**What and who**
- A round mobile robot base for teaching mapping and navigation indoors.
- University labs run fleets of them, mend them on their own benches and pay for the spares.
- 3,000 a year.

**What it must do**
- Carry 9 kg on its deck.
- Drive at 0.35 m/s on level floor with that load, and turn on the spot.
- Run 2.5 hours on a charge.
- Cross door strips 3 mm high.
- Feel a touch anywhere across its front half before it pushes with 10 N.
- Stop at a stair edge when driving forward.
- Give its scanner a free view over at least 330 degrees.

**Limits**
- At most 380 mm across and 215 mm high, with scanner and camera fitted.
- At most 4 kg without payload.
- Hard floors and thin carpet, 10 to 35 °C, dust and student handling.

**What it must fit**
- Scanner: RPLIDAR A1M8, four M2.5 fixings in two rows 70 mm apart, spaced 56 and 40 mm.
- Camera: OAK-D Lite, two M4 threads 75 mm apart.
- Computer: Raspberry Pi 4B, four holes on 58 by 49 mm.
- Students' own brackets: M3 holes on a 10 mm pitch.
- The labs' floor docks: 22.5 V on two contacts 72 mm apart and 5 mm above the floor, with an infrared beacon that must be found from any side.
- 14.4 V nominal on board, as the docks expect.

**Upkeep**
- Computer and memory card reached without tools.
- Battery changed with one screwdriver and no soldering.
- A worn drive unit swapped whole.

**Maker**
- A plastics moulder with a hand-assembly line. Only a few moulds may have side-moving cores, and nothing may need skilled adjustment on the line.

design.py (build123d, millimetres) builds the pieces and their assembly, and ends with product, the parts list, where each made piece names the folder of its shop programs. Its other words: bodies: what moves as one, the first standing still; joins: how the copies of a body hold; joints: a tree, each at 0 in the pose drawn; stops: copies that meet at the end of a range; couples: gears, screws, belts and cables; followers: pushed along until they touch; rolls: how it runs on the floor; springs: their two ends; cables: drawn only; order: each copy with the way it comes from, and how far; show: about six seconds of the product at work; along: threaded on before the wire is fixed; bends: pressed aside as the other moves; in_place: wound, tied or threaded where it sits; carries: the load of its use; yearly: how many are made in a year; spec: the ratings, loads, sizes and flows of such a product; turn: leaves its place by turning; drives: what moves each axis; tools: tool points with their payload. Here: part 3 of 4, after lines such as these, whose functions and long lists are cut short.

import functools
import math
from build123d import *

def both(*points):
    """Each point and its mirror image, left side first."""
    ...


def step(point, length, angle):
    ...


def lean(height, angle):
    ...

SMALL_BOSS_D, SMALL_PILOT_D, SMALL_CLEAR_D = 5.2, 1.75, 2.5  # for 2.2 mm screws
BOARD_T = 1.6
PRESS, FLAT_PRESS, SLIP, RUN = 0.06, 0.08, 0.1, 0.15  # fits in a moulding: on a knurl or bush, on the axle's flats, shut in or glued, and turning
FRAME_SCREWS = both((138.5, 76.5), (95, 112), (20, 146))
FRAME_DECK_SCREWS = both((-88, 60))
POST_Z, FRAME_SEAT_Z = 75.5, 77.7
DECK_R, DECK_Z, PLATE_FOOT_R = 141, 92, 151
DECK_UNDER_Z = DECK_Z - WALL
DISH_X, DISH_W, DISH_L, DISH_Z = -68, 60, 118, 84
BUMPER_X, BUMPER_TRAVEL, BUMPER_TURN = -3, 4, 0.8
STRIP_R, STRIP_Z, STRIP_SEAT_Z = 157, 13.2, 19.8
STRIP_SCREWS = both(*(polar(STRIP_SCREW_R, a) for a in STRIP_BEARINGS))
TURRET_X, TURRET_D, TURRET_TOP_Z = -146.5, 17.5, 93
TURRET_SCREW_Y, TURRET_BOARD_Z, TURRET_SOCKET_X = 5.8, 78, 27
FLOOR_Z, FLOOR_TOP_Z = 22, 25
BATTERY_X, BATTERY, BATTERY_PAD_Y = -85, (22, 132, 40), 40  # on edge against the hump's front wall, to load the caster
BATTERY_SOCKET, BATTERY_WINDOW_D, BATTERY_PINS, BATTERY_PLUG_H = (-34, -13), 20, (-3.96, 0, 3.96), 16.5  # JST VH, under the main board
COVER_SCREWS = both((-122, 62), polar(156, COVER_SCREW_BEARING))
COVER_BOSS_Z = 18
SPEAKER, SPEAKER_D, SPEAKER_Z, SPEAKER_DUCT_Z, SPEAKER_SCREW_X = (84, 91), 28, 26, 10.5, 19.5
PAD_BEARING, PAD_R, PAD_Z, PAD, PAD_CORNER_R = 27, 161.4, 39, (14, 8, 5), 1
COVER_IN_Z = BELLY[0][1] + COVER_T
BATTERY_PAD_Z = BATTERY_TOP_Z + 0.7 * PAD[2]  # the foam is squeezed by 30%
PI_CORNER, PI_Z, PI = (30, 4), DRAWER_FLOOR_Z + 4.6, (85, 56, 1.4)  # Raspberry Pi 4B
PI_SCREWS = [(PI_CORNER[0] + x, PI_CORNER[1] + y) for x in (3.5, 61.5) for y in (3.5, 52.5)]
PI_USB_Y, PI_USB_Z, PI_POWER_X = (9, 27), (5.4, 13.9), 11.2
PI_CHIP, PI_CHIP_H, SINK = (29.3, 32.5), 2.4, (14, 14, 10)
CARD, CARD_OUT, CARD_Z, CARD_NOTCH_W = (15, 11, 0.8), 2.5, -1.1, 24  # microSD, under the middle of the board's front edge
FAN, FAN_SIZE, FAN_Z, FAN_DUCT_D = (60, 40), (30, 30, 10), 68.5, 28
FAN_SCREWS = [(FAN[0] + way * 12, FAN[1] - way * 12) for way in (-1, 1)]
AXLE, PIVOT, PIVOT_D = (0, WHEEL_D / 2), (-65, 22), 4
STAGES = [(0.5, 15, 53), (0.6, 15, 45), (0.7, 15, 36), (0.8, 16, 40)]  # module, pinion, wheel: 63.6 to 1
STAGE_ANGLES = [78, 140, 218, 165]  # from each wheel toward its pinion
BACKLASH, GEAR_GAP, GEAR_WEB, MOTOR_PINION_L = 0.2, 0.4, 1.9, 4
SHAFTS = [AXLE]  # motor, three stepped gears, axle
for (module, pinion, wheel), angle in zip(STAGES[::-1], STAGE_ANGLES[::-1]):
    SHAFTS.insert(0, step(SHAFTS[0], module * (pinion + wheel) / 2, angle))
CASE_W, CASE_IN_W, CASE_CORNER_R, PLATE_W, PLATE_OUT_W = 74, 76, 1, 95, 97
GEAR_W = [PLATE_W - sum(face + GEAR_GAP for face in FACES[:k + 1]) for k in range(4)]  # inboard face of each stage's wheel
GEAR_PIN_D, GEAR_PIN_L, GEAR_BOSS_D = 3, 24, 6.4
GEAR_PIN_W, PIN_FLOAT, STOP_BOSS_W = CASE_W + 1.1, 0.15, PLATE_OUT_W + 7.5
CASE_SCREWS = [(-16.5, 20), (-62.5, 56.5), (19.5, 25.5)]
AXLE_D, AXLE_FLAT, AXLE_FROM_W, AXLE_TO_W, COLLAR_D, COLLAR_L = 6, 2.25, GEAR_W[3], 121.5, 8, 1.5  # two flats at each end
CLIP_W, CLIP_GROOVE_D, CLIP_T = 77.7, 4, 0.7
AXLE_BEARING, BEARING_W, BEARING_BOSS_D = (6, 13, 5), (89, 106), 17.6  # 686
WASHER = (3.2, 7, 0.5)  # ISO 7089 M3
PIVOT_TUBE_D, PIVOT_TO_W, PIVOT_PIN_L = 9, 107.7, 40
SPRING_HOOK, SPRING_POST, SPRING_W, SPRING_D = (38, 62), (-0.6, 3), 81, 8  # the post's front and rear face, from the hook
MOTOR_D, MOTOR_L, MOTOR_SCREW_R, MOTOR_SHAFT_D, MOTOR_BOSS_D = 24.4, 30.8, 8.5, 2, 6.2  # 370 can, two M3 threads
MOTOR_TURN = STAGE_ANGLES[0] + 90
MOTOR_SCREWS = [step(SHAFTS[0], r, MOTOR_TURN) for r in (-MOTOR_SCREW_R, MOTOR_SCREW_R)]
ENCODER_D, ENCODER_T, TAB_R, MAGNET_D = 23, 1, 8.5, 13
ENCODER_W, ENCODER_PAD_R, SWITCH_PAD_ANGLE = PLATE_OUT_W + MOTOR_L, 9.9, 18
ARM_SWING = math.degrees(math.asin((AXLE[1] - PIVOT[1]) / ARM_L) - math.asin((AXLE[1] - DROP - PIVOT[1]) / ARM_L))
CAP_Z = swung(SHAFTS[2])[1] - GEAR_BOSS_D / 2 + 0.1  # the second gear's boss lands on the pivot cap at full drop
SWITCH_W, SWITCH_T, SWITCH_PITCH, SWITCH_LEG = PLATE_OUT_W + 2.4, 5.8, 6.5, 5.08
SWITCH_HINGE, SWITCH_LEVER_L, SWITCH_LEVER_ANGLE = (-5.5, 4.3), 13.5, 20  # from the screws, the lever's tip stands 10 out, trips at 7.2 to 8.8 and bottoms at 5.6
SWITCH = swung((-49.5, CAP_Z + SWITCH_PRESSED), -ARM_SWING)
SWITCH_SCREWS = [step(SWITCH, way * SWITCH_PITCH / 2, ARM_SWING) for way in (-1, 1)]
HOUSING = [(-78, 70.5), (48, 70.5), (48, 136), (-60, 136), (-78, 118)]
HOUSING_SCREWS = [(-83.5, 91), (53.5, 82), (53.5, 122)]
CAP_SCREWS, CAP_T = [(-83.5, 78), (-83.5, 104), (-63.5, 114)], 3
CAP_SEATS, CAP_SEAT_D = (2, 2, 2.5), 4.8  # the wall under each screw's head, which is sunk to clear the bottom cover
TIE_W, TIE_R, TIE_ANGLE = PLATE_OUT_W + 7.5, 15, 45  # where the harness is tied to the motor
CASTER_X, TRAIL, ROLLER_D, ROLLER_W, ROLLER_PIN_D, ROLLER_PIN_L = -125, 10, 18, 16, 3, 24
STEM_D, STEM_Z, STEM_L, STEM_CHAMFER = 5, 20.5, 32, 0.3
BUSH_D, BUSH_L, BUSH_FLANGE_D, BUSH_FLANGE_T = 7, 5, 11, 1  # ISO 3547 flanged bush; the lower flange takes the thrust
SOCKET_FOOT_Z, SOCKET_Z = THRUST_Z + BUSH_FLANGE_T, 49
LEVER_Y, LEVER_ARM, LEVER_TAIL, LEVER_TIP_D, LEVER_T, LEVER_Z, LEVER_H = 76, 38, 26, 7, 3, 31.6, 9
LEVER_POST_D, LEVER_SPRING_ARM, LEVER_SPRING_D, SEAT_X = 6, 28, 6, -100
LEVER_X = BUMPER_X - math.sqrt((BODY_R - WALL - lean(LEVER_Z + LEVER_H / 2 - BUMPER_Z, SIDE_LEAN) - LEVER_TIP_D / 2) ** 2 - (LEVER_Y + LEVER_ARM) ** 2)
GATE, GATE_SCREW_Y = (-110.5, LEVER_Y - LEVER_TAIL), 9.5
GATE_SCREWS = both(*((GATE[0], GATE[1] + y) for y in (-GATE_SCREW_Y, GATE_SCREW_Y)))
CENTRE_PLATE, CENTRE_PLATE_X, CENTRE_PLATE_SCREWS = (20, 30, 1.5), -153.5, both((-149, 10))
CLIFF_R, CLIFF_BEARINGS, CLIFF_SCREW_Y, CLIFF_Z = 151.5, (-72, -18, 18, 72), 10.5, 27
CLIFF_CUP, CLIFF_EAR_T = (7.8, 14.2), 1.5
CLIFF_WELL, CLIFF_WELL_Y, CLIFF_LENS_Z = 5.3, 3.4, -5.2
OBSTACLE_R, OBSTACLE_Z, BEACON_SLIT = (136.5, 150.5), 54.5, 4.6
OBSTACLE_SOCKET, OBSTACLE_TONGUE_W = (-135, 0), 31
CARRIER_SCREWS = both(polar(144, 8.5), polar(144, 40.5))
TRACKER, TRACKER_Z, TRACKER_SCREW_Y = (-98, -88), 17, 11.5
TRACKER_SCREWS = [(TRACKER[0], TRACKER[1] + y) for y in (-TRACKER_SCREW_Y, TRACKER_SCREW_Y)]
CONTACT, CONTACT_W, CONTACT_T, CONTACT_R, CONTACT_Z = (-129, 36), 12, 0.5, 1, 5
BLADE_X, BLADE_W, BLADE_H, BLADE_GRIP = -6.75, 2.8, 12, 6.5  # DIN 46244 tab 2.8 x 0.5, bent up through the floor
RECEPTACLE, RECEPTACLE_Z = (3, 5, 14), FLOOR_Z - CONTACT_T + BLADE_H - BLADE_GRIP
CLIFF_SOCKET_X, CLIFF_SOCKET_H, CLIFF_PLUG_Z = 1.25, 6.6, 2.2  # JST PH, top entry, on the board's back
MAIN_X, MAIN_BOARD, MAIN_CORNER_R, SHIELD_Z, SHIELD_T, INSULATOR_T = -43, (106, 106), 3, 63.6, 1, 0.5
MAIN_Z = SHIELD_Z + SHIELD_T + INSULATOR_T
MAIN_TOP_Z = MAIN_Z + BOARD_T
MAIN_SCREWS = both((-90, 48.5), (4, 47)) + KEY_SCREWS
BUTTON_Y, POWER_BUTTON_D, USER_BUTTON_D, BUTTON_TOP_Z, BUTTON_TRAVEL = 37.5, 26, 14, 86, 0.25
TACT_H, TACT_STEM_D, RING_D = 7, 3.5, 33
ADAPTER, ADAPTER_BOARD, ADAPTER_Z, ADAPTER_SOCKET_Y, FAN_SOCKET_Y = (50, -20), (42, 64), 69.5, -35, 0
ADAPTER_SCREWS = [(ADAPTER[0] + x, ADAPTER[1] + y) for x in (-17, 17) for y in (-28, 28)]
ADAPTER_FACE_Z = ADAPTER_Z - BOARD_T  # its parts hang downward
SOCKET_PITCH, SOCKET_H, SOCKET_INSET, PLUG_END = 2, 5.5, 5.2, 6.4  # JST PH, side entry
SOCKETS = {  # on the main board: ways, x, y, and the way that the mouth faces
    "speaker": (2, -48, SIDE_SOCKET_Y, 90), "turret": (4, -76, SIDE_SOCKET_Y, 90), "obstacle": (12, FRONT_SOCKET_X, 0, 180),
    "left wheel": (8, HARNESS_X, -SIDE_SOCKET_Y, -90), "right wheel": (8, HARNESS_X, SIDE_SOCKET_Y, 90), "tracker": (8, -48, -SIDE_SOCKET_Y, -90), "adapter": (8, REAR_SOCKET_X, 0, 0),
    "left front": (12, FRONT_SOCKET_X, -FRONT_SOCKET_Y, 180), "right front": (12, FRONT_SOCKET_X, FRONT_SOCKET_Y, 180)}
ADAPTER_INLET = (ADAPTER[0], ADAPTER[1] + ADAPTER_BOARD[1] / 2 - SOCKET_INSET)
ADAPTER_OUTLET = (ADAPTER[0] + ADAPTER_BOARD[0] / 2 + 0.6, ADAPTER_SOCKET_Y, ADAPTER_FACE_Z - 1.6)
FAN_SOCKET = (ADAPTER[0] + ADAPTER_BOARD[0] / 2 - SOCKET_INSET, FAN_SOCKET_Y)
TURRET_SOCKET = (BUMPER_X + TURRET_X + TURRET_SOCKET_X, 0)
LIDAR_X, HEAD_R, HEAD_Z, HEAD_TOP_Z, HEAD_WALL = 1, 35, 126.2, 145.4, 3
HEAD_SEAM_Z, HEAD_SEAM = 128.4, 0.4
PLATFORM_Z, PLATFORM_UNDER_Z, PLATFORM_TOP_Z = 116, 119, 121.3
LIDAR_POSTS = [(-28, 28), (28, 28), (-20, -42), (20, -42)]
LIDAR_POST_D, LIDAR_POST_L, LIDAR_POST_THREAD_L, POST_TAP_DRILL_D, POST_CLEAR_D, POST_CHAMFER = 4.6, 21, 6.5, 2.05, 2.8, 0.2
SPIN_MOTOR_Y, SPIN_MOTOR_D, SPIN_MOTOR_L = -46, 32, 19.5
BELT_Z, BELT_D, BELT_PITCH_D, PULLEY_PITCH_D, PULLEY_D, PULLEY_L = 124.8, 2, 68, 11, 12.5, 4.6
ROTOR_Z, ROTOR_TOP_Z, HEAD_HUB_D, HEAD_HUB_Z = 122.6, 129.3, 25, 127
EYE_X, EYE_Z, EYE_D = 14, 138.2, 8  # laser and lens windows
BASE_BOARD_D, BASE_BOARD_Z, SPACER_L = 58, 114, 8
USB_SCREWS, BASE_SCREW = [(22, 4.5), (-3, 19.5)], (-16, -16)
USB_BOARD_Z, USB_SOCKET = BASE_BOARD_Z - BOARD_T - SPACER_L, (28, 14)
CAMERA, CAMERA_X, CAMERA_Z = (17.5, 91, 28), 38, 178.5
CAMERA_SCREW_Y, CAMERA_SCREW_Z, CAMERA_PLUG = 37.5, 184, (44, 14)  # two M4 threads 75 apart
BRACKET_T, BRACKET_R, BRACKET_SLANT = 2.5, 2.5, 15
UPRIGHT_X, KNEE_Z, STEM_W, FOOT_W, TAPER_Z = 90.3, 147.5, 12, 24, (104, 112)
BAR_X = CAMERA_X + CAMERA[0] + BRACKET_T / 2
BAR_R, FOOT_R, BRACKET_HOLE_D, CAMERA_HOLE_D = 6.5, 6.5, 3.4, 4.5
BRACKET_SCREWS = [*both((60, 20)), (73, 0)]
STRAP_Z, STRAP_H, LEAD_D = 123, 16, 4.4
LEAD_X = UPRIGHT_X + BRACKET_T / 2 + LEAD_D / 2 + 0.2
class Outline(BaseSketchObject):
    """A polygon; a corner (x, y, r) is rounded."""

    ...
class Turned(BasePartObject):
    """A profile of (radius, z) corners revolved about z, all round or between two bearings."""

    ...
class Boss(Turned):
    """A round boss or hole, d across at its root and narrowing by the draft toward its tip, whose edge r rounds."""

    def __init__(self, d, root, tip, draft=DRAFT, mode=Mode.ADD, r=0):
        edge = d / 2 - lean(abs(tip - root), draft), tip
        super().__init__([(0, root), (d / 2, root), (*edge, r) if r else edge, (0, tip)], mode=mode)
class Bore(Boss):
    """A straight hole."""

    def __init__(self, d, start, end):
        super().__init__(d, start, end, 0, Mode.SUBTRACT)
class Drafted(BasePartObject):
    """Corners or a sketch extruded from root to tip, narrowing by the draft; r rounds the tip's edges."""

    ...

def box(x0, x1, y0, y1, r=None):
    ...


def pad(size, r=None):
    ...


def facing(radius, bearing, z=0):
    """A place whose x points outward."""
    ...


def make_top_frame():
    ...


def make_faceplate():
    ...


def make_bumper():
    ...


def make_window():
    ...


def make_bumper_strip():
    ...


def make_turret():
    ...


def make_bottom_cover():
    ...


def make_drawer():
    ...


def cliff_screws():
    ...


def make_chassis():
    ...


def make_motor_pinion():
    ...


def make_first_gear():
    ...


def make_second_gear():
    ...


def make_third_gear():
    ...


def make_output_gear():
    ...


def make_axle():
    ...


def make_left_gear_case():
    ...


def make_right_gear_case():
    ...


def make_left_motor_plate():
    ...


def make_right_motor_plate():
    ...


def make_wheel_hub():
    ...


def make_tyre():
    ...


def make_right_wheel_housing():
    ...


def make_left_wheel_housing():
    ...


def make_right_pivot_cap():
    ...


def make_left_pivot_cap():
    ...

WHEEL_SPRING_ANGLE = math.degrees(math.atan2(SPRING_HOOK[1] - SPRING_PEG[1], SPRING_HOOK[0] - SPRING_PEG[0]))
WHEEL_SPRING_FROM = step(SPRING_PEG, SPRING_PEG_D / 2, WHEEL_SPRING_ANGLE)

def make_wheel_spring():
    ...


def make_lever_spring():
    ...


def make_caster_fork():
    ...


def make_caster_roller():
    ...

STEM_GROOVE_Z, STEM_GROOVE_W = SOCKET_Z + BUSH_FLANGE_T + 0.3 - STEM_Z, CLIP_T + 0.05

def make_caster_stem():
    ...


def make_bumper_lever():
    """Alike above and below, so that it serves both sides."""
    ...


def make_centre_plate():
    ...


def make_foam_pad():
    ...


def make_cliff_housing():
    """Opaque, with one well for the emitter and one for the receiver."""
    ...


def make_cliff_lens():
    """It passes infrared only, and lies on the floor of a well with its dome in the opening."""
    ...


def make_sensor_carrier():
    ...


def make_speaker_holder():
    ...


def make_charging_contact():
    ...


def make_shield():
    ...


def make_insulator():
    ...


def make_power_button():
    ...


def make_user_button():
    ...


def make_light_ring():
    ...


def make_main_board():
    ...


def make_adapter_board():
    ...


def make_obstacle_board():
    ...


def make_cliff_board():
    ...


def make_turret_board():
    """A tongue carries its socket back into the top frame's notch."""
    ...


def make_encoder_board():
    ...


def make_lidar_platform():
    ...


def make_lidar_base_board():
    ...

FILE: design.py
def make_lidar_rotor():
    hub, rim = (HEAD_HUB_D + SLIP) / 2, (BELT_PITCH_D - BELT_D) / 2
    with BuildPart() as rotor:
        Turned([(hub, ROTOR_Z), (hub, HEAD_HUB_Z + 0.05), (0, HEAD_HUB_Z + 0.05), (0, ROTOR_TOP_Z), (rim, ROTOR_TOP_Z), (rim, BELT_Z - 0.9), (HEAD_R - 0.3, ROTOR_Z + 0.8), (HEAD_R - 0.3, ROTOR_Z)])
    return rotor.part


def eyes():
    with BuildPart() as windows:
        with BuildSketch(Plane.XZ.offset(-20)):
            with Locations((-EYE_X, EYE_Z), (EYE_X, EYE_Z)):
                Circle(EYE_D / 2)
        extrude(amount=-60)
    return windows.part


def make_lidar_cap():
    room, rim, roof = HEAD_R - HEAD_WALL, (BELT_PITCH_D - BELT_D) / 2, HEAD_TOP_Z - HEAD_WALL
    with BuildPart() as cap:
        Turned([(0, roof), (room, roof), (room, ROTOR_TOP_Z), (rim, ROTOR_TOP_Z), (rim, HEAD_Z), (HEAD_R, HEAD_Z), (HEAD_R - lean(HEAD_TOP_Z - HEAD_Z, 0.6), HEAD_TOP_Z, 1), (0, HEAD_TOP_Z)])
        Turned([(HEAD_R, HEAD_SEAM_Z - HEAD_SEAM), (HEAD_R, HEAD_SEAM_Z + HEAD_SEAM), (HEAD_R - HEAD_SEAM, HEAD_SEAM_Z)], mode=Mode.SUBTRACT)
        add(eyes(), mode=Mode.SUBTRACT)
    return cap.part


PULLEY_GROOVE_R = BELT_D / 2


def make_lidar_pulley():
    """z = 0 is the middle of its groove."""
    with BuildPart() as pulley:
        with BuildSketch(Plane.XZ):
            Outline(box(MOTOR_SHAFT_D / 2, PULLEY_D / 2, -PULLEY_L / 2, PULLEY_L / 2))
            with Locations((PULLEY_PITCH_D / 2 + 1, 0)):
                SlotCenterToCenter(2, 2 * PULLEY_GROOVE_R, mode=Mode.SUBTRACT)
        revolve(axis=Axis.Z)
    return pulley.part


def make_lidar_post():
    r, long, deep, core, c = LIDAR_POST_D / 2, LIDAR_POST_L, LIDAR_POST_THREAD_L, POST_TAP_DRILL_D / 2, POST_CHAMFER
    with BuildPart() as post:
        Turned([(1.25, 0), (r - c, 0), (r, c), (r, long - c), (r - c, long), (1.25, long), (1.25, long - deep), (core, long - deep), (core, deep), (1.25, deep)])  # M2.5 at each end
    return post.part


# ---------------------------------------------------------------- camera bracket

FOOT_Z = DECK_Z + BRACKET_T / 2
BRACKET_PATH = [(BRACKET_SCREWS[0][0], FOOT_Z), (UPRIGHT_X, FOOT_Z), (UPRIGHT_X, KNEE_Z), (BAR_X, KNEE_Z + lean(UPRIGHT_X - BAR_X, BRACKET_SLANT)), (BAR_X, CAMERA_SCREW_Z)]

def bracket_foot():
    (x, _), (_, y) = BRACKET_SCREWS[:2]
    with BuildSketch() as foot:
        with Locations((x, 0)):
            SlotCenterToCenter(2 * y, 2 * FOOT_R, rotation=90)
        Outline([(x, -y), (x + FOOT_R, -y), (x + FOOT_R + 8, -FOOT_W / 2), (x + FOOT_R + 8, FOOT_W / 2), (x + FOOT_R, y), (x, y)])
    return foot.sketch


def bracket_bar():
    """The bar behind the camera: y across, x upward from the screws."""
    with BuildSketch() as bar:
        SlotCenterToCenter(2 * CAMERA_SCREW_Y, 2 * BAR_R, rotation=90)
    return bar.sketch


def make_camera_bracket():
    t, r = BRACKET_T / 2, BRACKET_R
    (x0, z0), (x1, _), (_, z2), (x3, z3), (_, z4) = BRACKET_PATH
    shift = lean(t, (90 - BRACKET_SLANT) / 2)
    with BuildPart() as bracket:
        with BuildSketch(Plane.XZ):
            Outline([(x0, z0 - t), (x1 + t, z0 - t, r + 2 * t), (x1 + t, z2 + shift, r + 2 * t), (x3 + t, z3 + shift, r), (x3 + t, z4),
                     (x3 - t, z4), (x3 - t, z3 - shift, r + 2 * t), (x1 - t, z2 - shift, r), (x1 - t, z0 + t, r), (x0, z0 + t)])
        extrude(amount=FOOT_W / 2, both=True)
        with BuildSketch(Plane.YZ):
            for side in (-1, 1):
                Outline([(side * FOOT_W / 2, TAPER_Z[0]), (side * FOOT_W / 2, z4), (side * STEM_W / 2, z4), (side * STEM_W / 2, TAPER_Z[1])])
        extrude(amount=x1 + t, mode=Mode.SUBTRACT)
        with BuildSketch(Plane.XY.offset(DECK_Z)):
            add(bracket_foot())
        extrude(amount=BRACKET_T)
        with Locations(*BRACKET_SCREWS):
            Bore(BRACKET_HOLE_D, DECK_Z, DECK_Z + BRACKET_T)
        with BuildSketch(Plane((x3 + t, 0, z4), x_dir=(0, 0, 1), z_dir=(-1, 0, 0))):
            add(bracket_bar())
            with Locations(*both((0, CAMERA_SCREW_Y))):
                Circle(CAMERA_HOLE_D / 2, mode=Mode.SUBTRACT)
        extrude(amount=BRACKET_T)
    return bracket.part


# ---------------------------------------------------------------- bought parts


def screw(d, length, head_d, head_h, crown, drive, point):
    """A screw with its bearing face on z = 0; drive is a hexagon's size across flats, or 0 for a cross recess."""
    with BuildPart() as bolt:
        Turned([(0, -length), (d / 2 - point * 0.5, -length), (d / 2, point - length), (d / 2, 0), (head_d / 2, 0), (head_d / 2, head_h - crown), (head_d / 2 - 0.4 * crown, head_h - 0.3 * crown),
                (head_d / 2 - crown, head_h), (0, head_h)])
        with BuildSketch(Plane.XY.offset(head_h)):
            if drive:
                RegularPolygon(drive / 2, 6, major_radius=False)
            else:
                Rectangle(0.5 * head_d, 0.13 * head_d)
                Rectangle(0.13 * head_d, 0.5 * head_d)
        extrude(amount=-0.55 * head_h, mode=Mode.SUBTRACT)
    return bolt.part


def make_tapping_screw(d, length):
    return screw(d, length, 1.9 * d, 0.83 * d, 0.35 * d, 0, 0.8 * d)


def make_pan_screw(d, length):
    return screw(d, length, min(2 * d, 5.6), 0.8 * d, 0.4 * d, 0, 0.3)


def ring(inside, outside, height):
    with BuildPart() as part:
        Turned(box(inside / 2, outside / 2, 0, height))
    return part.part


def make_nut():
    """M3, with a nylon ring in its crown."""
    with BuildPart() as nut:
        with BuildSketch():
            RegularPolygon(5.5 / 2, 6, major_radius=False)
        extrude(amount=2.4)
        Turned([(0, 2.4), (2.6, 2.4), (2.6, 3.6), (2.2, 4), (0, 4)])
        Bore(3, 0, 4)
    return nut.part


def make_pin(d, length):
    with BuildPart() as pin:
        Turned([(0, 0), (0.4 * d, 0), (d / 2, d / 10), (d / 2, length - d / 10), (0.4 * d, length), (0, length)])
    return pin.part


def make_clip(groove, outside, t):
    with BuildPart() as clip:
        with BuildSketch():
            Circle(outside / 2)
            Circle(groove / 2, mode=Mode.SUBTRACT)
            Outline([(0, -0.42 * groove), (outside, -0.55 * groove), (outside, 0.55 * groove), (0, 0.42 * groove)], Mode.SUBTRACT)
        extrude(amount=t)
    return clip.part


def make_caster_bush():
    """Its flange lies on z = 0, and its bore is as it is once pressed in."""
    bore, r, end = STEM_D / 2 + 0.025, BUSH_D / 2, BUSH_FLANGE_T - BUSH_L
    with BuildPart() as bush:
        Turned([(bore, end), (r - 0.3, end), (r, end + 0.5), (r, 0), (BUSH_FLANGE_D / 2, 0), (BUSH_FLANGE_D / 2, BUSH_FLANGE_T), (bore + 0.3, BUSH_FLANGE_T), (bore, BUSH_FLANGE_T - 0.3)])
    return bush.part


def make_motor_cap(d, length):
    """The end cap with its terminals and the lugs that the can is crimped round."""
    bore, r = MOTOR_SHAFT_D / 2 + 0.03, d / 2
    with BuildPart() as cap:
        Turned([(bore, 3 - length), (r - 0.6, 3 - length), (r - 0.6, -length), (MOTOR_BOSS_D / 2, -length), (MOTOR_BOSS_D / 2, -length - 1.2), (bore, -length - 1.2)])
        for a in range(0, 360, 36):
            Turned(box(r - 0.7, r, -length, 3 - length - a % 72 / 24), (a - 7, a + 7))
        with GridLocations(2 * TAB_R, 0, 2, 1):
            Drafted(pad((0.4, 1.5)), -length - 2.2, -length, 0)
    return cap.part


def make_can_motor(d, length, thread):
    """A brushed motor with its face on z = 0 and its can below."""
    bore, r = MOTOR_SHAFT_D / 2 + 0.03, d / 2
    with BuildPart() as motor:
        Turned([(bore, 1.5), (MOTOR_BOSS_D / 2, 1.5), (MOTOR_BOSS_D / 2, 0), (r, 0, 1.2), (r, -length), (bore, -length)])
        add(make_motor_cap(d, length), mode=Mode.SUBTRACT)
        with GridLocations(2 * MOTOR_SCREW_R, 0, 2, 1):
            Bore(thread, -3.5, 0)
    return motor.part


def make_motor_shaft(front, back):
    with BuildPart() as shaft:
        Boss(MOTOR_SHAFT_D, -back, front, 0)
    return shaft.part


def make_drop_switch():
    with BuildPart() as case:
        Drafted(box(-6.4, 6.4, -1.5, 5, 0.4), 0, SWITCH_T, 0)
        with Locations(*((x, -3.25) for x in (-SWITCH_LEG, 0, SWITCH_LEG))):
            Drafted(pad((0.5, 3.5)), 2.3, 3.5, 0)
        with GridLocations(SWITCH_PITCH, 0, 2, 1):
            Bore(2.1, 0, SWITCH_T)
        with Locations(SWITCH_HINGE):
            Drafted(box(-0.6, 1.2, -0.6, 1), 1, SWITCH_T - 1, 0, Mode.SUBTRACT)
            Bore(0.86, 0, SWITCH_T)
    return case.part


def make_drop_lever():
    heel = (0, 1.1)
    tip = step(heel, SWITCH_LEVER_L, SWITCH_LEVER_ANGLE)
    with BuildPart() as lever:
        with Locations(SWITCH_HINGE):
            Boss(0.8, 0.1, SWITCH_T - 0.1, 0)
            Drafted([(0, 0), (0.3, 0), (0.3, 0.9), step(tip, 0.3, SWITCH_LEVER_ANGLE - 90), tip, heel], 1.1, SWITCH_T - 1.1, 0)
    return lever.part


def make_tact_switch():
    with BuildPart() as body:
        Drafted(pad((6, 6)), 0, 3.6, 0)
        with GridLocations(7.4, 4.5, 2, 2):
            Drafted(pad((1.6, 0.7)), 0, 0.3, 0)
        Bore(TACT_STEM_D + 0.1, 2.55, 3.6)
    return body.part


def make_tact_stem():
    with BuildPart() as stem:
        Boss(TACT_STEM_D, 2.55 + BUTTON_TRAVEL, TACT_H, 0)
    return stem.part


def make_light_gate():
    """Its slot runs along x."""
    with BuildPart() as gate:
        Drafted(pad((6, 2 * GATE_SCREW_Y + 5.6), 2.7), 0, 2.5, 0)
        with Locations(*both((0, 4.4))):
            Drafted(pad((6, 3.8)), 2.5, 10.5, 0)
        with Locations(*both((0, GATE_SCREW_Y))):
            Bore(SMALL_CLEAR_D, 0, 2.5)
    return gate.part


def make_floor_tracker():
    with BuildPart() as tracker:
        Drafted(pad((16, 2 * TRACKER_SCREW_Y + 6), 2), -1.2, 0, 0)
        Drafted(pad((11, 12), 2), -1.2, -7, 4)
        Drafted(pad((9, 10)), 0, 2.2, 0)
        Boss(5, -7, -5, 20, Mode.SUBTRACT)
        with Locations(*both((0, TRACKER_SCREW_Y))):
            Bore(SMALL_CLEAR_D, -1.2, 0)
    return tracker.part


def make_speaker():
    """It faces down."""
    r = SPEAKER_D / 2
    with BuildPart() as speaker:
        Turned([(0, 1.4), (4, 2), (r - 2, 0.7), (r - 2, 0), (r, 0), (r, 1.6), (r - 1.8, 1.6), (r - 3, 3.2), (6.75, 3.2), (6.75, 5), (0, 5)])
    return speaker.part


def make_battery():
    """Four 18650 cells, two by two, beside their protection board."""
    wide, long, high = BATTERY
    with BuildPart() as pack:
        with BuildSketch(Plane.XZ):
            Outline(box(-wide / 2, wide / 2, 0, high, 4))
        extrude(amount=long / 2, both=True)
    return pack.part


def port(size, depth):
    """A socket's mouth or a plug's shell, from x = 0 toward -x."""
    with BuildPart() as shell:
        with BuildSketch(Plane.YZ):
            RectangleRounded(*size)
        extrude(amount=-depth)
    return shell.part


USB_A, USB_C, USB_MICRO = ((12, 4.5, 0.3), 9), ((8.25, 2.4, 1.1), 6.2), ((6.85, 1.8, 0.5), 4)


def make_plug(kind, grip, lead_d):
    """A moulded plug whose shell points to -x; grip is length, width, height and the strain relief's length."""
    long, wide, high, relief = grip
    with BuildPart() as plug:
        add(port(*kind))
        with BuildSketch(Plane.YZ):
            RectangleRounded(wide, high, 1.8)
        extrude(amount=long)
        with Locations(Rot(0, 90, 0)):
            Boss(lead_d + 1, long, long + relief, 0)
            for k in range(3):
                Boss(high - 0.3, long + relief * (k + 0.4) / 3, long + relief * (k + 1) / 3, 0)
    return plug.part


def make_camera_plug():
    """An angled plug: the shell points up and the lead leaves toward -y."""
    with BuildPart() as plug:
        with Locations(Rot(0, 90, 0)):
            add(port(*USB_C))
        Drafted(pad((7.5, 13), 2), -7, 0, 0)
        with Locations(Location((0, 0, -7), (90, 0, 0))):
            Turned([(0, -6.5), (4.6, -6.5, 1.5), (4.6, 8, 1), (3, 9), (2.8, 14), (0, 14)])
    return plug.part


def make_usb_socket():
    with BuildPart() as socket:
        add(port((9, 3.2, 1.2), 7.4))
        add(port(*USB_C), mode=Mode.SUBTRACT)
    return socket.part


def make_computer():
    long, wide, t = PI
    with BuildPart() as pi:
        Drafted(box(0, long, 0, wide, 3), 0, t, 0)
        for x0, x1, y0, y1, high in ((69.6, 87, 2.4, 15.6, 16), (69.6, 87, 20.4, 33.6, 16), (65.7, 87, 37.8, 53.7, 13.5),  # USB and network
                                     (6.7, 15.7, -1.2, 6.2, 3.2), (22.4, 29.6, -1.2, 6.4, 3), (35.9, 43.1, -1.2, 6.4, 3), (50.5, 57.5, -2, 12.5, 6),  # power, video and sound
                                     (7.1, 57.9, 50, 55, 8.5), (40, 50, 25, 40, 1.1), (6.5, 17, 36, 48, 1.6), (2.7, 5.3, 17, 39, 5.5)):  # header, chips and radio
            Drafted(box(x0, x1, y0, y1), t, t + high, 0)
        with Locations(PI_CHIP):
            Drafted(pad((15, 15)), t, t + PI_CHIP_H, 0)
        with Locations((0, wide / 2)):  # the card's socket
            Drafted(box(1.7, 13.5, -6, 6), -1.4, 0, 0)
            Drafted(box(0, CARD[0] - CARD_OUT, -CARD[1] / 2, CARD[1] / 2), CARD_Z, CARD_Z + CARD[2], 0, Mode.SUBTRACT)
        with Locations(*((87, y, z) for y in PI_USB_Y for z in PI_USB_Z)):
            add(port(*USB_A), mode=Mode.SUBTRACT)
        with Locations(Location((PI_POWER_X, -1.2, t + 1.6), (0, 0, -90))):
            add(port(*USB_C), mode=Mode.SUBTRACT)
        with Locations(*((x - PI_CORNER[0], y - PI_CORNER[1]) for x, y in PI_SCREWS)):
            Bore(2.7, 0, t)
    return pi.part


def make_memory_card():
    with BuildPart() as card:
        Drafted(box(0, CARD[0], -CARD[1] / 2, CARD[1] / 2, 0.8), 0, CARD[2], 0)
    return card.part


def make_heat_sink():
    with BuildPart() as sink:
        Drafted(pad(SINK), 0, SINK[2], 0)
        with GridLocations(0, 2.2, 1, 6):
            Drafted(pad((SINK[0], 1.4)), 1.5, SINK[2], 0, Mode.SUBTRACT)
    return sink.part


def make_fan():
    """It blows downward; z = 0 is its inlet face."""
    r, deep = FAN_DUCT_D / 2, FAN_SIZE[2]
    with BuildPart() as fan:
        Drafted(pad(FAN_SIZE, 2.5), -deep, 0, 0)
        Bore(2 * r, -deep, 0)
        with GridLocations(*(abs(a - b) for a, b in zip(*FAN_SCREWS)), 2, 2):
            Bore(3.2, -deep, 0)
        Boss(r, -deep, -0.8, 0)
        with PolarLocations(r * 0.75, 4, 45):
            Drafted(pad((r / 2 + 1, 1.2)), -deep, 1.2 - deep, 0)
        with PolarLocations(r * 0.7, 7):
            with Locations((0, 0, 0.8 - deep / 2)):
                Box(r / 2, 0.6, 7, rotation=(45, 0, 0))
    return fan.part


def make_lidar_usb_board():
    x, y = USB_SOCKET
    with BuildPart() as adapter:
        Drafted(box(-7, x - 1, 1, 23, 1.5), -1.2, 0, 0)
        Drafted(box(x - 5.5, x, y - 3.8, y + 3.8), 0, 2.7, 0)
        Drafted(box(8, 13, 9, 14), 0, 1, 0)
        Drafted(box(-7, -1, 2, 15), 0, 3.4, 0)
        with Locations((x, y, 1.35)):
            add(port(*USB_MICRO), mode=Mode.SUBTRACT)
        with Locations(*USB_SCREWS):
            Bore(SMALL_CLEAR_D, -1.2, 0)
    return adapter.part


def make_range_finder():
    """The scanner's laser and line camera, side by side behind their windows."""
    with BuildPart() as optics:
        Drafted(box(-EYE_X - 6, EYE_X + 6, 8, 18, 1), ROTOR_TOP_Z, HEAD_TOP_Z - HEAD_WALL, 0)
        for x, d in ((-EYE_X, 6), (EYE_X, 7.4)):
            with Locations(Location((x, 0, EYE_Z), (-90, 0, 0))):
                Boss(d, 18, 27, 0)
                Boss(d - 2, 27, 26, 20, Mode.SUBTRACT)
    return optics.part


def make_belt():
    big, small = BELT_PITCH_D / 2, PULLEY_PITCH_D / 2
    slope = math.degrees(math.asin((big - small) / -SPIN_MOTOR_Y))
    a, b = step((0, 0), big, -slope), step((0, SPIN_MOTOR_Y), small, -slope)
    with BuildPart() as belt:
        with BuildLine() as middle:
            Line(a, b)
            ThreePointArc(b, (0, SPIN_MOTOR_Y - small), (-b[0], b[1]))
            Line((-b[0], b[1]), (-a[0], a[1]))
            ThreePointArc((-a[0], a[1]), (0, big), a)
        with BuildSketch(Plane(origin=a, z_dir=Vector(b) - Vector(a))):
            Circle(BELT_D / 2)
        sweep(path=middle.wire())
    return belt.part


def make_camera():
    deep, wide, high = CAMERA
    with BuildPart() as camera:
        with BuildSketch(Plane.YZ.offset(0.8)):
            RectangleRounded(wide, high, 3)
        extrude(amount=deep - 0.8)
        chamfer(camera.faces().sort_by(Axis.X)[-1].edges(), 2.2)
        with Locations(*((deep, y) for y in range(-30, 31, 4) if abs(y) > STEM_W / 2)):  # cooling fins
            Drafted(pad((4, 1.8)), -high / 2, high / 2, 0, Mode.SUBTRACT)
        with Locations(*(Location((deep, y, CAMERA_SCREW_Z - CAMERA_Z), (0, 90, 0)) for y in (-CAMERA_SCREW_Y, CAMERA_SCREW_Y))):
            Bore(4, -6.5, 0)
        with Locations((deep / 2, 0)):
            Bore(6.35, -high / 2, 6 - high / 2)  # 1/4-20 tripod thread
        with Locations(Location((CAMERA_PLUG[0] - CAMERA_X, CAMERA_PLUG[1], -high / 2), (0, 90, 0))):
            add(port(*USB_C), mode=Mode.SUBTRACT)
    return camera.part


def make_camera_glass():
    with BuildPart() as glass:
        with BuildSketch(Plane.YZ):
            RectangleRounded(CAMERA[1] - 0.4, CAMERA[2] - 0.4, 2.8)
            with GridLocations(CAMERA_SCREW_Y, 0, 3, 1):  # two stereo imagers 75 apart and the colour imager
                Circle(3, mode=Mode.SUBTRACT)
        extrude(amount=0.8)
    return glass.part


def make_strap():
    """Two turns of hook-and-loop tape round the upright and the camera's lead."""
    front, back = UPRIGHT_X - BRACKET_T / 2, LEAD_X + LEAD_D / 2 + 0.2
    with BuildPart() as strap:
        with BuildSketch():
            Outline([(front - 5, -STEM_W / 2 - 2.2, 5), (back + 2, -STEM_W / 2 - 2.2, 6), (back + 2, STEM_W / 2 + 2.2, 6), (front - 5, STEM_W / 2 + 2.2, 5)])
        extrude(amount=STRAP_H)
        chamfer(strap.edges().filter_by(Plane.XY), 1.2)
        Drafted([(front, -STEM_W / 2), (front + BRACKET_T, -STEM_W / 2), (back, -LEAD_D / 2), (back, LEAD_D / 2), (front + BRACKET_T, STEM_W / 2), (front, STEM_W / 2)], 0, STRAP_H, 0, Mode.SUBTRACT)
    return strap.part


def make_cable_tie():
    with BuildPart() as tie:
        with BuildSketch():
            for grow, mode in ((0.8, Mode.ADD), (0, Mode.SUBTRACT)):
                Circle(MOTOR_D / 2 + grow, mode=mode)
                SlotCenterPoint((TIE_R - 2, 0), (TIE_R, 0), 3 + 2 * grow, mode=mode)
            with PolarLocations(MOTOR_D / 2 + 2, 1, 110):
                Rectangle(3, 4)
        extrude(amount=2.5)
    return tie.part


def make_battery_socket():
    """z = 0 is the board's face; its wall is the key and carries the latch's barb."""
    with BuildPart() as socket:
        Drafted(box(-5.9, 5.9, -4.8, 2), 0, 3.2, 0)
        with Locations(*((x, 0) for x in BATTERY_PINS)):
            Drafted(pad((1.14, 1.14)), -3.7, 10.9, 0)
        with BuildSketch(Plane.YZ):
            Outline([(2, 0), (3.2, 0), (3.2, 7.9), (3.7, 8.1), (3.2, 9.4), (2, 9.4)])
        extrude(amount=4.7, both=True)
    return socket.part


def make_battery_plug():
    with BuildPart() as plug:
        Drafted(box(-5.9, 5.9, -4.8, 1.9), 3.2, BATTERY_PLUG_H, 0)
        with Locations(*((x, 0) for x in BATTERY_PINS)):
            Drafted(pad((1.14, 1.14)), 3.2, 11.5, 0, Mode.SUBTRACT)
        with BuildSketch(Plane.YZ):  # latch
            Outline([(1.9, 10.8), (3.8, 10.8), (3.8, 8), (3.25, 7.8), (3.8, 6.2), (4.8, 6.2), (4.8, BATTERY_PLUG_H), (3.8, BATTERY_PLUG_H), (3.8, 12), (1.9, 12)])
        extrude(amount=2.5, both=True)
    return plug.part


def make_socket(ways):
    """Its mouth faces +x."""
    half = SOCKET_PITCH * (ways - 1) / 2
    with BuildPart() as socket:
        Drafted(box(-3.2, 4.4, -half - 2.95, half + 2.95), 0, SOCKET_H, 0)
        with Locations((-3.9, 0)):
            with GridLocations(0, SOCKET_PITCH, 1, ways):
                Drafted(pad((1.4, 0.5)), 0, 0.4, 0)
        Drafted(box(-0.4, 4.4, -half - 1.9, half + 1.9), 0.8, SOCKET_H - 0.8, 0, Mode.SUBTRACT)
        Drafted(box(0.8, 4.4, -0.6, 0.6), 0.8, SOCKET_H, 0, Mode.SUBTRACT)  # keyway
    return socket.part


def make_cliff_socket():
    """Its mouth faces up, and its keyway and pins point to -x."""
    half, floor = SOCKET_PITCH * (4 - 1) / 2, CLIFF_PLUG_Z - 0.4
    with BuildPart() as socket:
        Drafted(pad((5, 2 * half + 5.9)), 0, CLIFF_SOCKET_H, 0)
        with Locations((-3.5, 0)):
            with GridLocations(0, SOCKET_PITCH, 1, 4):
                Drafted(pad((2, 0.5)), 0, 0.4, 0)
        Drafted(pad((SOCKET_H - 1.6, 2 * half + 3.8)), floor, CLIFF_SOCKET_H, 0, Mode.SUBTRACT)
        Drafted(box(-3, 0, -0.6, 0.6), floor + 1.2, CLIFF_SOCKET_H, 0, Mode.SUBTRACT)  # keyway
    return socket.part


def make_receptacle():
    """Crimped on its lead; z = 0 is its mouth, and its rolled lips spring apart on the tab."""
    with BuildPart() as receptacle:
        Drafted(pad(RECEPTACLE, 0.8), 0, RECEPTACLE[2], 0)
        Drafted(pad((CONTACT_T - 0.08, BLADE_W)), 0, BLADE_GRIP, 0, Mode.SUBTRACT)
    return receptacle.part


def make_harness_plug(ways):
    half = SOCKET_PITCH * (ways - 1) / 2
    with BuildPart() as plug:
        Drafted(box(-0.4, PLUG_END, -half - 1.92, half + 1.92), 0.8, SOCKET_H - 0.8, 0)
        Drafted(box(1, PLUG_END, -0.5, 0.5), 0.8, SOCKET_H - 0.1, 0)  # key
        Drafted(box(PLUG_END - 1.2, PLUG_END, -half - 2.7, half + 2.7), 0.8, SOCKET_H - 0.8, 0)
    return plug.part


# ---------------------------------------------------------------- places

SIDES = {"left": -1, "right": 1}
GEAR_TURNS = [0]  # each shaft's angle with its teeth in mesh
for (_, pinion, wheel), angle in zip(STAGES, STAGE_ANGLES):
    GEAR_TURNS.append(angle + (180 - (GEAR_TURNS[-1] - angle - 180) * pinion) / wheel)
PINION_W, MAGNET_W, MAGNET_T = PLATE_W - 0.2 - MOTOR_PINION_L, ENCODER_W + ENCODER_T + 2, 1.5
PIVOT_PIN_W = HOUSING[0][1]  # shut in between the housing's post and the edge of the chassis
LEVER_TOP_Z = LEVER_Z + LEVER_H / 2 + 0.2
CLIFF_TOP_Z = CLIFF_Z + CLIFF_EAR_T + BOARD_T
BUTTONS = [(DISH_X, 0), *both((DISH_X, BUTTON_Y))]
GRIP_A, GRIP_C, GRIP_MICRO = (18, 15.5, 8, 6), (17, 11.5, 6.5, 6), (15, 10.5, 6.5, 7)
PI_USB = [(PI_CORNER[0] + PI[0] + 2, PI_CORNER[1] + PI_USB_Y[1], PI_Z + z) for z in PI_USB_Z[::-1]]  # lidar, camera
PI_POWER = (PI_CORNER[0] + PI_POWER_X, PI_CORNER[1] - 1.2, PI_Z + PI[2] + 1.6)
LIDAR_USB = (LIDAR_X + USB_SOCKET[0], USB_SOCKET[1], USB_BOARD_Z + 1.35)
CAMERA_FOOT_Z = CAMERA_Z - CAMERA[2] / 2
FLIP = Rot(180, 0, 0)


def on_arm(side, at=(0, 0), w=0, turn=0):
    """A place on a wheel module whose z points outward."""
    return Plane((at[0], side * w, at[1]), x_dir=(1, 0, 0), z_dir=(0, side, 0)).location * Rot(0, 0, -side * turn)


def on_arms(places, w=0, turn=0):
    return [on_arm(side, at, w, turn) for side in SIDES.values() for at in places]


def from_above(places, z, x=0):
    return [Location((x + p[0], p[1], z)) for p in places]


def from_below(places, z, x=0):
    return [place * FLIP for place in from_above(places, z, x)]


def socket_places(ways):
    """On the main board, and then on the adapter board, the turret board or the obstacle board."""
    others = [(8, Location((*ADAPTER_INLET, ADAPTER_FACE_Z), (0, 0, 90)) * FLIP), (2, Location((*FAN_SOCKET, ADAPTER_FACE_Z)) * FLIP), (4, Location((*TURRET_SOCKET, TURRET_BOARD_Z), (0, 0, 90))),
              (12, Location((*OBSTACLE_SOCKET, OBSTACLE_Z + BOARD_T)))]
    return [Location((x, y, MAIN_TOP_Z), (0, 0, way)) for n, x, y, way in SOCKETS.values() if n == ways] + [place for n, place in others if n == ways]


if __name__ == "__main__":
    long_screw, screw_29, housing_screw = make_tapping_screw(2.2, 9.5), make_tapping_screw(2.9, 9.5), make_tapping_screw(2.9, 16)
    short_screw, spacer_screw, switch_screw = make_tapping_screw(2.2, 6.5), make_tapping_screw(2.2, 16), make_tapping_screw(2, 10)
    wheel_screw, motor_screw, post_screw = make_pan_screw(3, 6), make_pan_screw(3, 5), make_pan_screw(2.5, 8)
    bracket_screw, camera_screw, nut, washer = screw(3, 10, 5.7, 1.65, 1.4, 2, 0.35), screw(4, 8, 7, 4, 0.4, 3, 0.45), make_nut(), ring(*WASHER)
    motor, motor_cap, motor_shaft = make_can_motor(MOTOR_D, MOTOR_L, 3), make_motor_cap(MOTOR_D, MOTOR_L), make_motor_shaft(PLATE_OUT_W - PINION_W, MAGNET_W + MAGNET_T - PLATE_OUT_W)
    pinion, first_gear, second_gear, third_gear, output_gear = make_motor_pinion(), make_first_gear(), make_second_gear(), make_third_gear(), make_output_gear()
    axle, hub, tyre, gear_pin, pivot_pin = make_axle(), make_wheel_hub(), make_tyre(), make_pin(GEAR_PIN_D, GEAR_PIN_L), make_pin(PIVOT_D, PIVOT_PIN_L)
    inner_ring, outer_ring, clip = ring(AXLE_BEARING[0], 8.2, AXLE_BEARING[2]), ring(8.3, *AXLE_BEARING[1:]), make_clip(CLIP_GROOVE_D, 9, CLIP_T)
    encoder_board, magnet, drop_switch, drop_lever = make_encoder_board(), ring(MOTOR_SHAFT_D + 0.05, MAGNET_D, MAGNET_T), make_drop_switch(), make_drop_lever()
    wheel_spring, lever_spring, lever, gate, foam_pad = make_wheel_spring(), make_lever_spring(), make_bumper_lever(), make_light_gate(), make_foam_pad()
    cliff_housing, cliff_lens, cliff_board, contact, user_button = make_cliff_housing(), make_cliff_lens(), make_cliff_board(), make_charging_contact(), make_user_button()
    tact_switch, tact_stem, post, spacer = make_tact_switch(), make_tact_stem(), make_lidar_post(), ring(2.4, 4.5, SPACER_L)
    plug_a, plug_c, cable_tie = make_plug(USB_A, GRIP_A, LEAD_D), make_plug(USB_C, GRIP_C, 3.5), make_cable_tie()
    sockets, plugs = ({ways: make(ways) for ways in (2, 4, 8, 12)} for make in (make_socket, make_harness_plug))
    cliff_socket, receptacle, caster_bush = make_cliff_socket(), make_receptacle(), make_caster_bush()
    cliff_sockets = [facing(CLIFF_R + CLIFF_SOCKET_X, a, CLIFF_TOP_Z) for a in CLIFF_BEARINGS]
    bumper, lidar, caster = Location((BUMPER_X, 0, 0)), Location((LIDAR_X, 0, 0)), Location((CASTER_X, 0, 0))
    roller = caster * Location((TRAIL, 0, ROLLER_D / 2), (90, 0, 0))
    spin_motor, speaker = lidar * Pos(0, SPIN_MOTOR_Y, PLATFORM_UNDER_Z), Location((*SPEAKER, SPEAKER_Z))
    wheels = on_arms([AXLE], 0, GEAR_TURNS[4])
    motors = [place * FLIP for place in on_arms(SHAFTS[:1], PLATE_OUT_W, MOTOR_TURN)]
    switches = [on_arm(1, SWITCH, w, ARM_SWING) for w in (-SWITCH_W - SWITCH_T, SWITCH_W)]  # both levers trail rearward
    battery_socket, computer = Location((*BATTERY_SOCKET, MAIN_Z)) * FLIP, Location((*PI_CORNER, PI_Z))
    bearings = [on_arm(side, AXLE, w) for side in SIDES.values() for w in BEARING_W]
    spring_way = step((0, 0), 1, WHEEL_SPRING_ANGLE)
    assembly = Compound(children=[
        Location() * make_chassis(),  # Chassis-1
        Location() * make_top_frame(),  # Top frame-1
        *[p * screw_29 for p in from_above(FRAME_SCREWS + FRAME_DECK_SCREWS, FRAME_SEAT_Z)],  # Frame screw
        Location() * make_faceplate(),  # Faceplate-1
        Location() * make_bottom_cover(),  # Bottom cover-1
        *[p * screw_29 for p in from_below(COVER_SCREWS, COVER_BOSS_Z - 2.2)],  # Cover screw
        Location((BATTERY_X, 0, COVER_IN_Z)) * make_battery(),  # Battery-1
        *[p * foam_pad for p in from_below(both((BATTERY_X, BATTERY_PAD_Y)), BATTERY_PAD_Z)],  # Battery pad
        battery_socket * make_battery_socket(),  # Battery socket-1
        battery_socket * make_battery_plug(),  # Battery plug-1

        bumper * make_bumper(),  # Bumper-1
        bumper * make_window(),  # Window-1
        bumper * make_bumper_strip(),  # Bumper strip-1
        *[p * long_screw for p in from_below(STRIP_SCREWS, STRIP_SEAT_Z, BUMPER_X)],  # Strip screw
        bumper * Pos(TURRET_X, 0) * make_turret(),  # Turret-1
        bumper * Pos(TURRET_X, 0, TURRET_BOARD_Z - BOARD_T) * make_turret_board(),  # Turret board-1
        *[p * short_screw for p in from_below(both((TURRET_X, TURRET_SCREW_Y)), TURRET_BOARD_Z - BOARD_T, BUMPER_X)],  # Turret screw
        Location((CENTRE_PLATE_X, 0, FLOOR_TOP_Z)) * make_centre_plate(),  # Centre plate-1
        *[p * short_screw for p in from_above(CENTRE_PLATE_SCREWS, FLOOR_TOP_Z + CENTRE_PLATE[2])],  # Centre plate screw
        *[Location((LEVER_X, side * LEVER_Y, LEVER_Z), (90 - 90 * side, 0, 0)) * lever for side in SIDES.values()],  # Bumper lever
        *[p * washer for p in from_above(both((LEVER_X, LEVER_Y)), LEVER_TOP_Z)],  # Lever washer
        *[p * screw_29 for p in from_above(both((LEVER_X, LEVER_Y)), LEVER_TOP_Z + WASHER[2])],  # Lever screw
        *[p * Rot(0, 90, 0) * lever_spring for p in from_above(both((LEVER_X + LEVER_T / 2, LEVER_Y + LEVER_SPRING_ARM)), LEVER_Z)],  # Lever spring
        *[p * gate for p in from_above(both(GATE), FLOOR_TOP_Z)],  # Light gate
        *[p * long_screw for p in from_above(GATE_SCREWS, FLOOR_TOP_Z + 2.5)],  # Gate screw
        *[facing(PAD_R, side * PAD_BEARING, PAD_Z) * Rot(0, 90, 90) * foam_pad for side in SIDES.values()],  # Foam pad

        *[facing(CLIFF_R, a, CLIFF_Z) * cliff_housing for a in CLIFF_BEARINGS],  # Cliff housing
        *[facing(CLIFF_R, a, CLIFF_Z) * Pos(0, y, CLIFF_LENS_Z) * cliff_lens for a in CLIFF_BEARINGS for y in (-CLIFF_WELL_Y, CLIFF_WELL_Y)],  # Cliff lens
        *[facing(CLIFF_R, a, CLIFF_TOP_Z) * FLIP * cliff_board for a in CLIFF_BEARINGS],  # Cliff board
        *[p * long_screw for p in from_above(cliff_screws(), CLIFF_TOP_Z)],  # Cliff screw
        *[p * cliff_socket for p in cliff_sockets],  # Cliff socket

        *[p * Location((SOCKET_H / 2, 0, CLIFF_PLUG_Z), (0, -90, 0)) * plugs[4] for p in cliff_sockets],  # Cliff plug
        Location() * make_sensor_carrier(),  # Sensor carrier-1
        Location((0, 0, OBSTACLE_Z)) * make_obstacle_board(),  # Obstacle board-1
        *[p * housing_screw for p in from_above(CARRIER_SCREWS, OBSTACLE_Z + BOARD_T)],  # Carrier screw
        Location((*TRACKER, TRACKER_Z)) * make_floor_tracker(),  # Floor tracker-1
        *[p * short_screw for p in from_below(TRACKER_SCREWS, TRACKER_Z - 1.2)],  # Tracker screw
        *[p * contact for p in from_above(both(CONTACT), FLOOR_Z - CONTACT_T)],  # Charging contact
        *[p * short_screw for p in from_below(both(CONTACT), FLOOR_Z - CONTACT_T)],  # Contact screw
        *[p * receptacle for p in from_above(both(CONTACT), RECEPTACLE_Z, BLADE_X)],  # Contact receptacle
        speaker * make_speaker(),  # Speaker-1
        speaker * Pos(0, 0, 1.6) * make_speaker_holder(),  # Speaker holder-1
        *[speaker * Pos(x, 0, 3.6) * short_screw for x in (-SPEAKER_SCREW_X, SPEAKER_SCREW_X)],  # Speaker screw

        Location((MAIN_X, 0, SHIELD_Z)) * make_shield(),  # Shield-1
        Location((MAIN_X, 0, SHIELD_Z + SHIELD_T)) * make_insulator(),  # Insulator-1
        Location((MAIN_X, 0, MAIN_Z)) * make_main_board(),  # Main board-1
        *[p * screw_29 for p in from_above(MAIN_SCREWS, MAIN_TOP_Z)],  # Board screw
        *[p * tact_switch for p in from_above(BUTTONS, MAIN_TOP_Z)],  # Key switch
        *[p * tact_stem for p in from_above(BUTTONS, MAIN_TOP_Z)],  # Key switch stem
        Location((*BUTTONS[0], MAIN_TOP_Z)) * make_power_button(),  # Power button-1
        *[p * user_button for p in from_above(BUTTONS[1:], MAIN_TOP_Z)],  # User button
        Location((DISH_X, 0, 0)) * make_light_ring(),  # Light ring-1
        *[p * sockets[2] for p in socket_places(2)],  # Two-way socket
        *[p * plugs[2] for p in socket_places(2)],  # Two-way plug
        *[p * sockets[4] for p in socket_places(4)],  # Four-way socket
        *[p * plugs[4] for p in socket_places(4)],  # Four-way plug
        *[p * sockets[8] for p in socket_places(8)],  # Eight-way socket
        *[p * plugs[8] for p in socket_places(8)],  # Eight-way plug
        *[p * sockets[12] for p in socket_places(12)],  # Twelve-way socket
        *[p * plugs[12] for p in socket_places(12)],  # Twelve-way plug
        Location((*ADAPTER, ADAPTER_Z)) * FLIP * make_adapter_board(),  # Adapter board-1
        *[p * short_screw for p in from_below(ADAPTER_SCREWS, ADAPTER_FACE_Z)],  # Adapter screw
        Location(ADAPTER_OUTLET) * make_usb_socket(),  # USB-C socket-1
        Location((*FAN, FAN_Z)) * make_fan(),  # Fan-1
        *[p * housing_screw for p in from_below(FAN_SCREWS, FAN_Z - FAN_SIZE[2])],  # Fan screw

        Location() * make_drawer(),  # Drawer-1
        computer * make_computer(),  # Computer-1
        computer * Pos(*PI_CHIP, PI[2] + PI_CHIP_H) * make_heat_sink(),  # Heat sink-1
        computer * Pos(-CARD_OUT, PI[1] / 2, CARD_Z) * make_memory_card(),  # Memory card-1
        *[p * short_screw for p in from_above(PI_SCREWS, PI_Z + PI[2])],  # Computer screw
        *[Location(p) * plug_a for p in PI_USB],  # USB-A plug
        *[p * plug_c for p in (Location(ADAPTER_OUTLET), Location(PI_POWER, (0, 0, -90)))],  # USB-C plug

        Location() * make_left_wheel_housing(),  # Left wheel housing-1
        Location() * make_right_wheel_housing(),  # Right wheel housing-1
        *[p * housing_screw for p in from_below(both(*HOUSING_SCREWS), CAP_Z)],  # Housing screw
        Location() * make_left_pivot_cap(),  # Left pivot cap-1
        Location() * make_right_pivot_cap(),  # Right pivot cap-1
        *[p * long_screw for side in SIDES.values() for (x, y), seat in zip(CAP_SCREWS, CAP_SEATS) for p in from_below([(x, side * y)], CAP_Z - seat)],  # Cap screw
        on_arm(-1) * make_left_motor_plate(),  # Left motor plate-1
        on_arm(1) * make_right_motor_plate(),  # Right motor plate-1
        on_arm(-1) * make_left_gear_case(),  # Left gear case-1
        on_arm(1) * make_right_gear_case(),  # Right gear case-1
        *[p * long_screw for p in on_arms(CASE_SCREWS, PLATE_OUT_W)],  # Case screw
        *[p * pivot_pin for p in on_arms([PIVOT], PIVOT_PIN_W)],  # Pivot pin
        *[p * motor for p in motors],  # Wheel motor
        *[p * motor_cap for p in motors],  # Wheel motor cap
        *[p * motor_shaft for p in motors],  # Wheel motor shaft
        *[p * FLIP * motor_screw for p in on_arms(MOTOR_SCREWS, PLATE_W)],  # Motor screw
        *[p * encoder_board for p in (on_arm(side, SHAFTS[0], ENCODER_W, MOTOR_TURN + 90 + 90 * side) for side in SIDES.values())],  # Encoder board
        *[p * cable_tie for p in (on_arm(side, SHAFTS[0], TIE_W + 1.25, TIE_ANGLE) * Rot(90 + 90 * side, 0, 0) * Pos(0, 0, -1.25) for side in SIDES.values())],  # Cable tie
        *[p * magnet for p in on_arms(SHAFTS[:1], MAGNET_W)],  # Encoder magnet
        *[p * pinion for p in on_arms(SHAFTS[:1], PINION_W, GEAR_TURNS[0])],  # Motor pinion
        *[p * gear_pin for p in on_arms(SHAFTS[1:4], GEAR_PIN_W)],  # Gear pin
        *[p * first_gear for p in on_arms([SHAFTS[1]], GEAR_W[0], GEAR_TURNS[1])],  # First gear
        *[p * second_gear for p in on_arms([SHAFTS[2]], GEAR_W[1], GEAR_TURNS[2])],  # Second gear
        *[p * third_gear for p in on_arms([SHAFTS[3]], GEAR_W[2], GEAR_TURNS[3])],  # Third gear
        *[p * output_gear for p in wheels],  # Output gear
        *[p * axle for p in wheels],  # Axle
        *[p * Pos(0, 0, CLIP_W) * Rot(0, 0, 90) * clip for p in wheels],  # Axle clip
        *[p * inner_ring for p in bearings],  # Axle bearing inner ring
        *[p * outer_ring for p in bearings],  # Axle bearing outer ring
        *[p * hub for p in wheels],  # Wheel hub
        *[p * tyre for p in wheels],  # Tyre
        *[p * Pos(0, 0, AXLE_TO_W) * washer for p in wheels],  # Wheel washer
        *[p * Pos(0, 0, AXLE_TO_W + WASHER[2]) * wheel_screw for p in wheels],  # Wheel screw
        *[p * drop_switch for p in switches],  # Drop switch
        *[p * drop_lever for p in switches],  # Drop switch lever
        *[p * switch_screw for p in on_arms(SWITCH_SCREWS, SWITCH_W + SWITCH_T)],  # Switch screw
        *[Plane((WHEEL_SPRING_FROM[0], side * SPRING_W, WHEEL_SPRING_FROM[1]), z_dir=(spring_way[0], 0, spring_way[1])).location * wheel_spring for side in SIDES.values()],  # Wheel spring

        caster * make_caster_fork(),  # Caster fork-1
        caster * Pos(0, 0, STEM_Z) * make_caster_stem(),  # Caster stem-1
        caster * Pos(0, 0, STEM_Z + STEM_GROOVE_Z + 0.02) * clip,  # Stem clip-1
        *[caster * p * caster_bush for p in (Pos(0, 0, SOCKET_FOOT_Z) * FLIP, Pos(0, 0, SOCKET_Z))],  # Caster bush
        roller * make_caster_roller(),  # Caster roller-1
        roller * Pos(0, 0, -ROLLER_PIN_L / 2) * make_pin(ROLLER_PIN_D, ROLLER_PIN_L),  # Roller pin-1

        *[p * post for p in from_above(LIDAR_POSTS, DECK_Z, LIDAR_X)],  # Lidar post
        *[p * post_screw for p in from_below(LIDAR_POSTS, DECK_UNDER_Z, LIDAR_X) + from_above(LIDAR_POSTS, PLATFORM_Z, LIDAR_X)],  # Post screw
        lidar * make_lidar_platform(),  # Lidar platform-1
        spin_motor * make_can_motor(SPIN_MOTOR_D, SPIN_MOTOR_L, 2),  # Lidar motor-1
        spin_motor * make_motor_cap(SPIN_MOTOR_D, SPIN_MOTOR_L),  # Lidar motor cap-1
        spin_motor * make_motor_shaft(BELT_Z + PULLEY_L / 2 - PLATFORM_UNDER_Z, SPIN_MOTOR_L + 1),  # Lidar motor shaft-1
        lidar * Pos(0, SPIN_MOTOR_Y, BELT_Z) * make_lidar_pulley(),  # Lidar pulley-1
        lidar * Pos(0, 0, BELT_Z) * make_belt(),  # Lidar belt-1
        lidar * make_lidar_rotor(),  # Lidar rotor-1
        lidar * make_range_finder(),  # Range finder-1
        lidar * make_lidar_cap(),  # Lidar cap-1
        lidar * make_lidar_base_board(),  # Lidar base board-1
        lidar * Pos(0, 0, USB_BOARD_Z) * make_lidar_usb_board(),  # Lidar USB board-1
        *[p * spacer for p in from_above(USB_SCREWS, USB_BOARD_Z, LIDAR_X)],  # Spacer
        *[p * spacer_screw for p in from_below(USB_SCREWS, USB_BOARD_Z - 1.2, LIDAR_X)],  # Spacer screw
        Location(LIDAR_USB) * make_plug(USB_MICRO, GRIP_MICRO, 3.5),  # Micro USB plug-1

        Location() * make_camera_bracket(),  # Camera bracket-1
        *[p * bracket_screw for p in from_above(BRACKET_SCREWS, DECK_Z + BRACKET_T)],  # Bracket screw
        *[p * nut for p in from_below(BRACKET_SCREWS, DECK_UNDER_Z)],  # Bracket nut
        Location((CAMERA_X, 0, CAMERA_Z)) * make_camera(),  # Camera-1
        Location((CAMERA_X, 0, CAMERA_Z)) * make_camera_glass(),  # Camera glass-1
        *[p * Rot(0, 90, 0) * camera_screw for p in from_above(both((BAR_X + BRACKET_T / 2, CAMERA_SCREW_Y)), CAMERA_SCREW_Z)],  # Camera screw
        Location((*CAMERA_PLUG, CAMERA_FOOT_Z)) * make_camera_plug(),  # Camera plug-1
        Location((0, 0, STRAP_Z)) * make_strap(),  # Strap-1
    ])


# ---------------------------------------------------------------- product

CHARCOAL, BLACK, NATURAL, GREY = "#48464a plastic", "#161618 plastic", "#e8e6df plastic", "#77787b plastic"
BLACK_LEAD, RED_LEAD = "#161618 rubber", "#b8322a rubber"
UP, DOWN, AHEAD, BEHIND = [0, 0, 1], [0, 0, -1], [-1, 0, 0], [1, 0, 0]


def made(material, finish, *names):
    return {name: {"folder": name.lower().replace(" ", "_"), "material": material, "finish": finish} for name in names}


def bought(what, *names, **words):
    return {name: {"bought": what, **words} for name in names}


def tapped(d, pitch, ends):
    return [{"male": False, "d": d, "pitch": pitch, "from": list(a), "to": list(b)} for a, b in ends]


def face_threads(d, pitch):
    return tapped(d, pitch, (((x, 0, 0), (x, 0, -3.5)) for x in (-MOTOR_SCREW_R, MOTOR_SCREW_R)))


def copies(name, count, first=1):
    return [f"{name}-{k}" for k in range(first, first + count)]


def put(names, way, travel=40, **words):
    return {"put": [names] if isinstance(names, str) else names, "from": way, "travel": travel, **words}
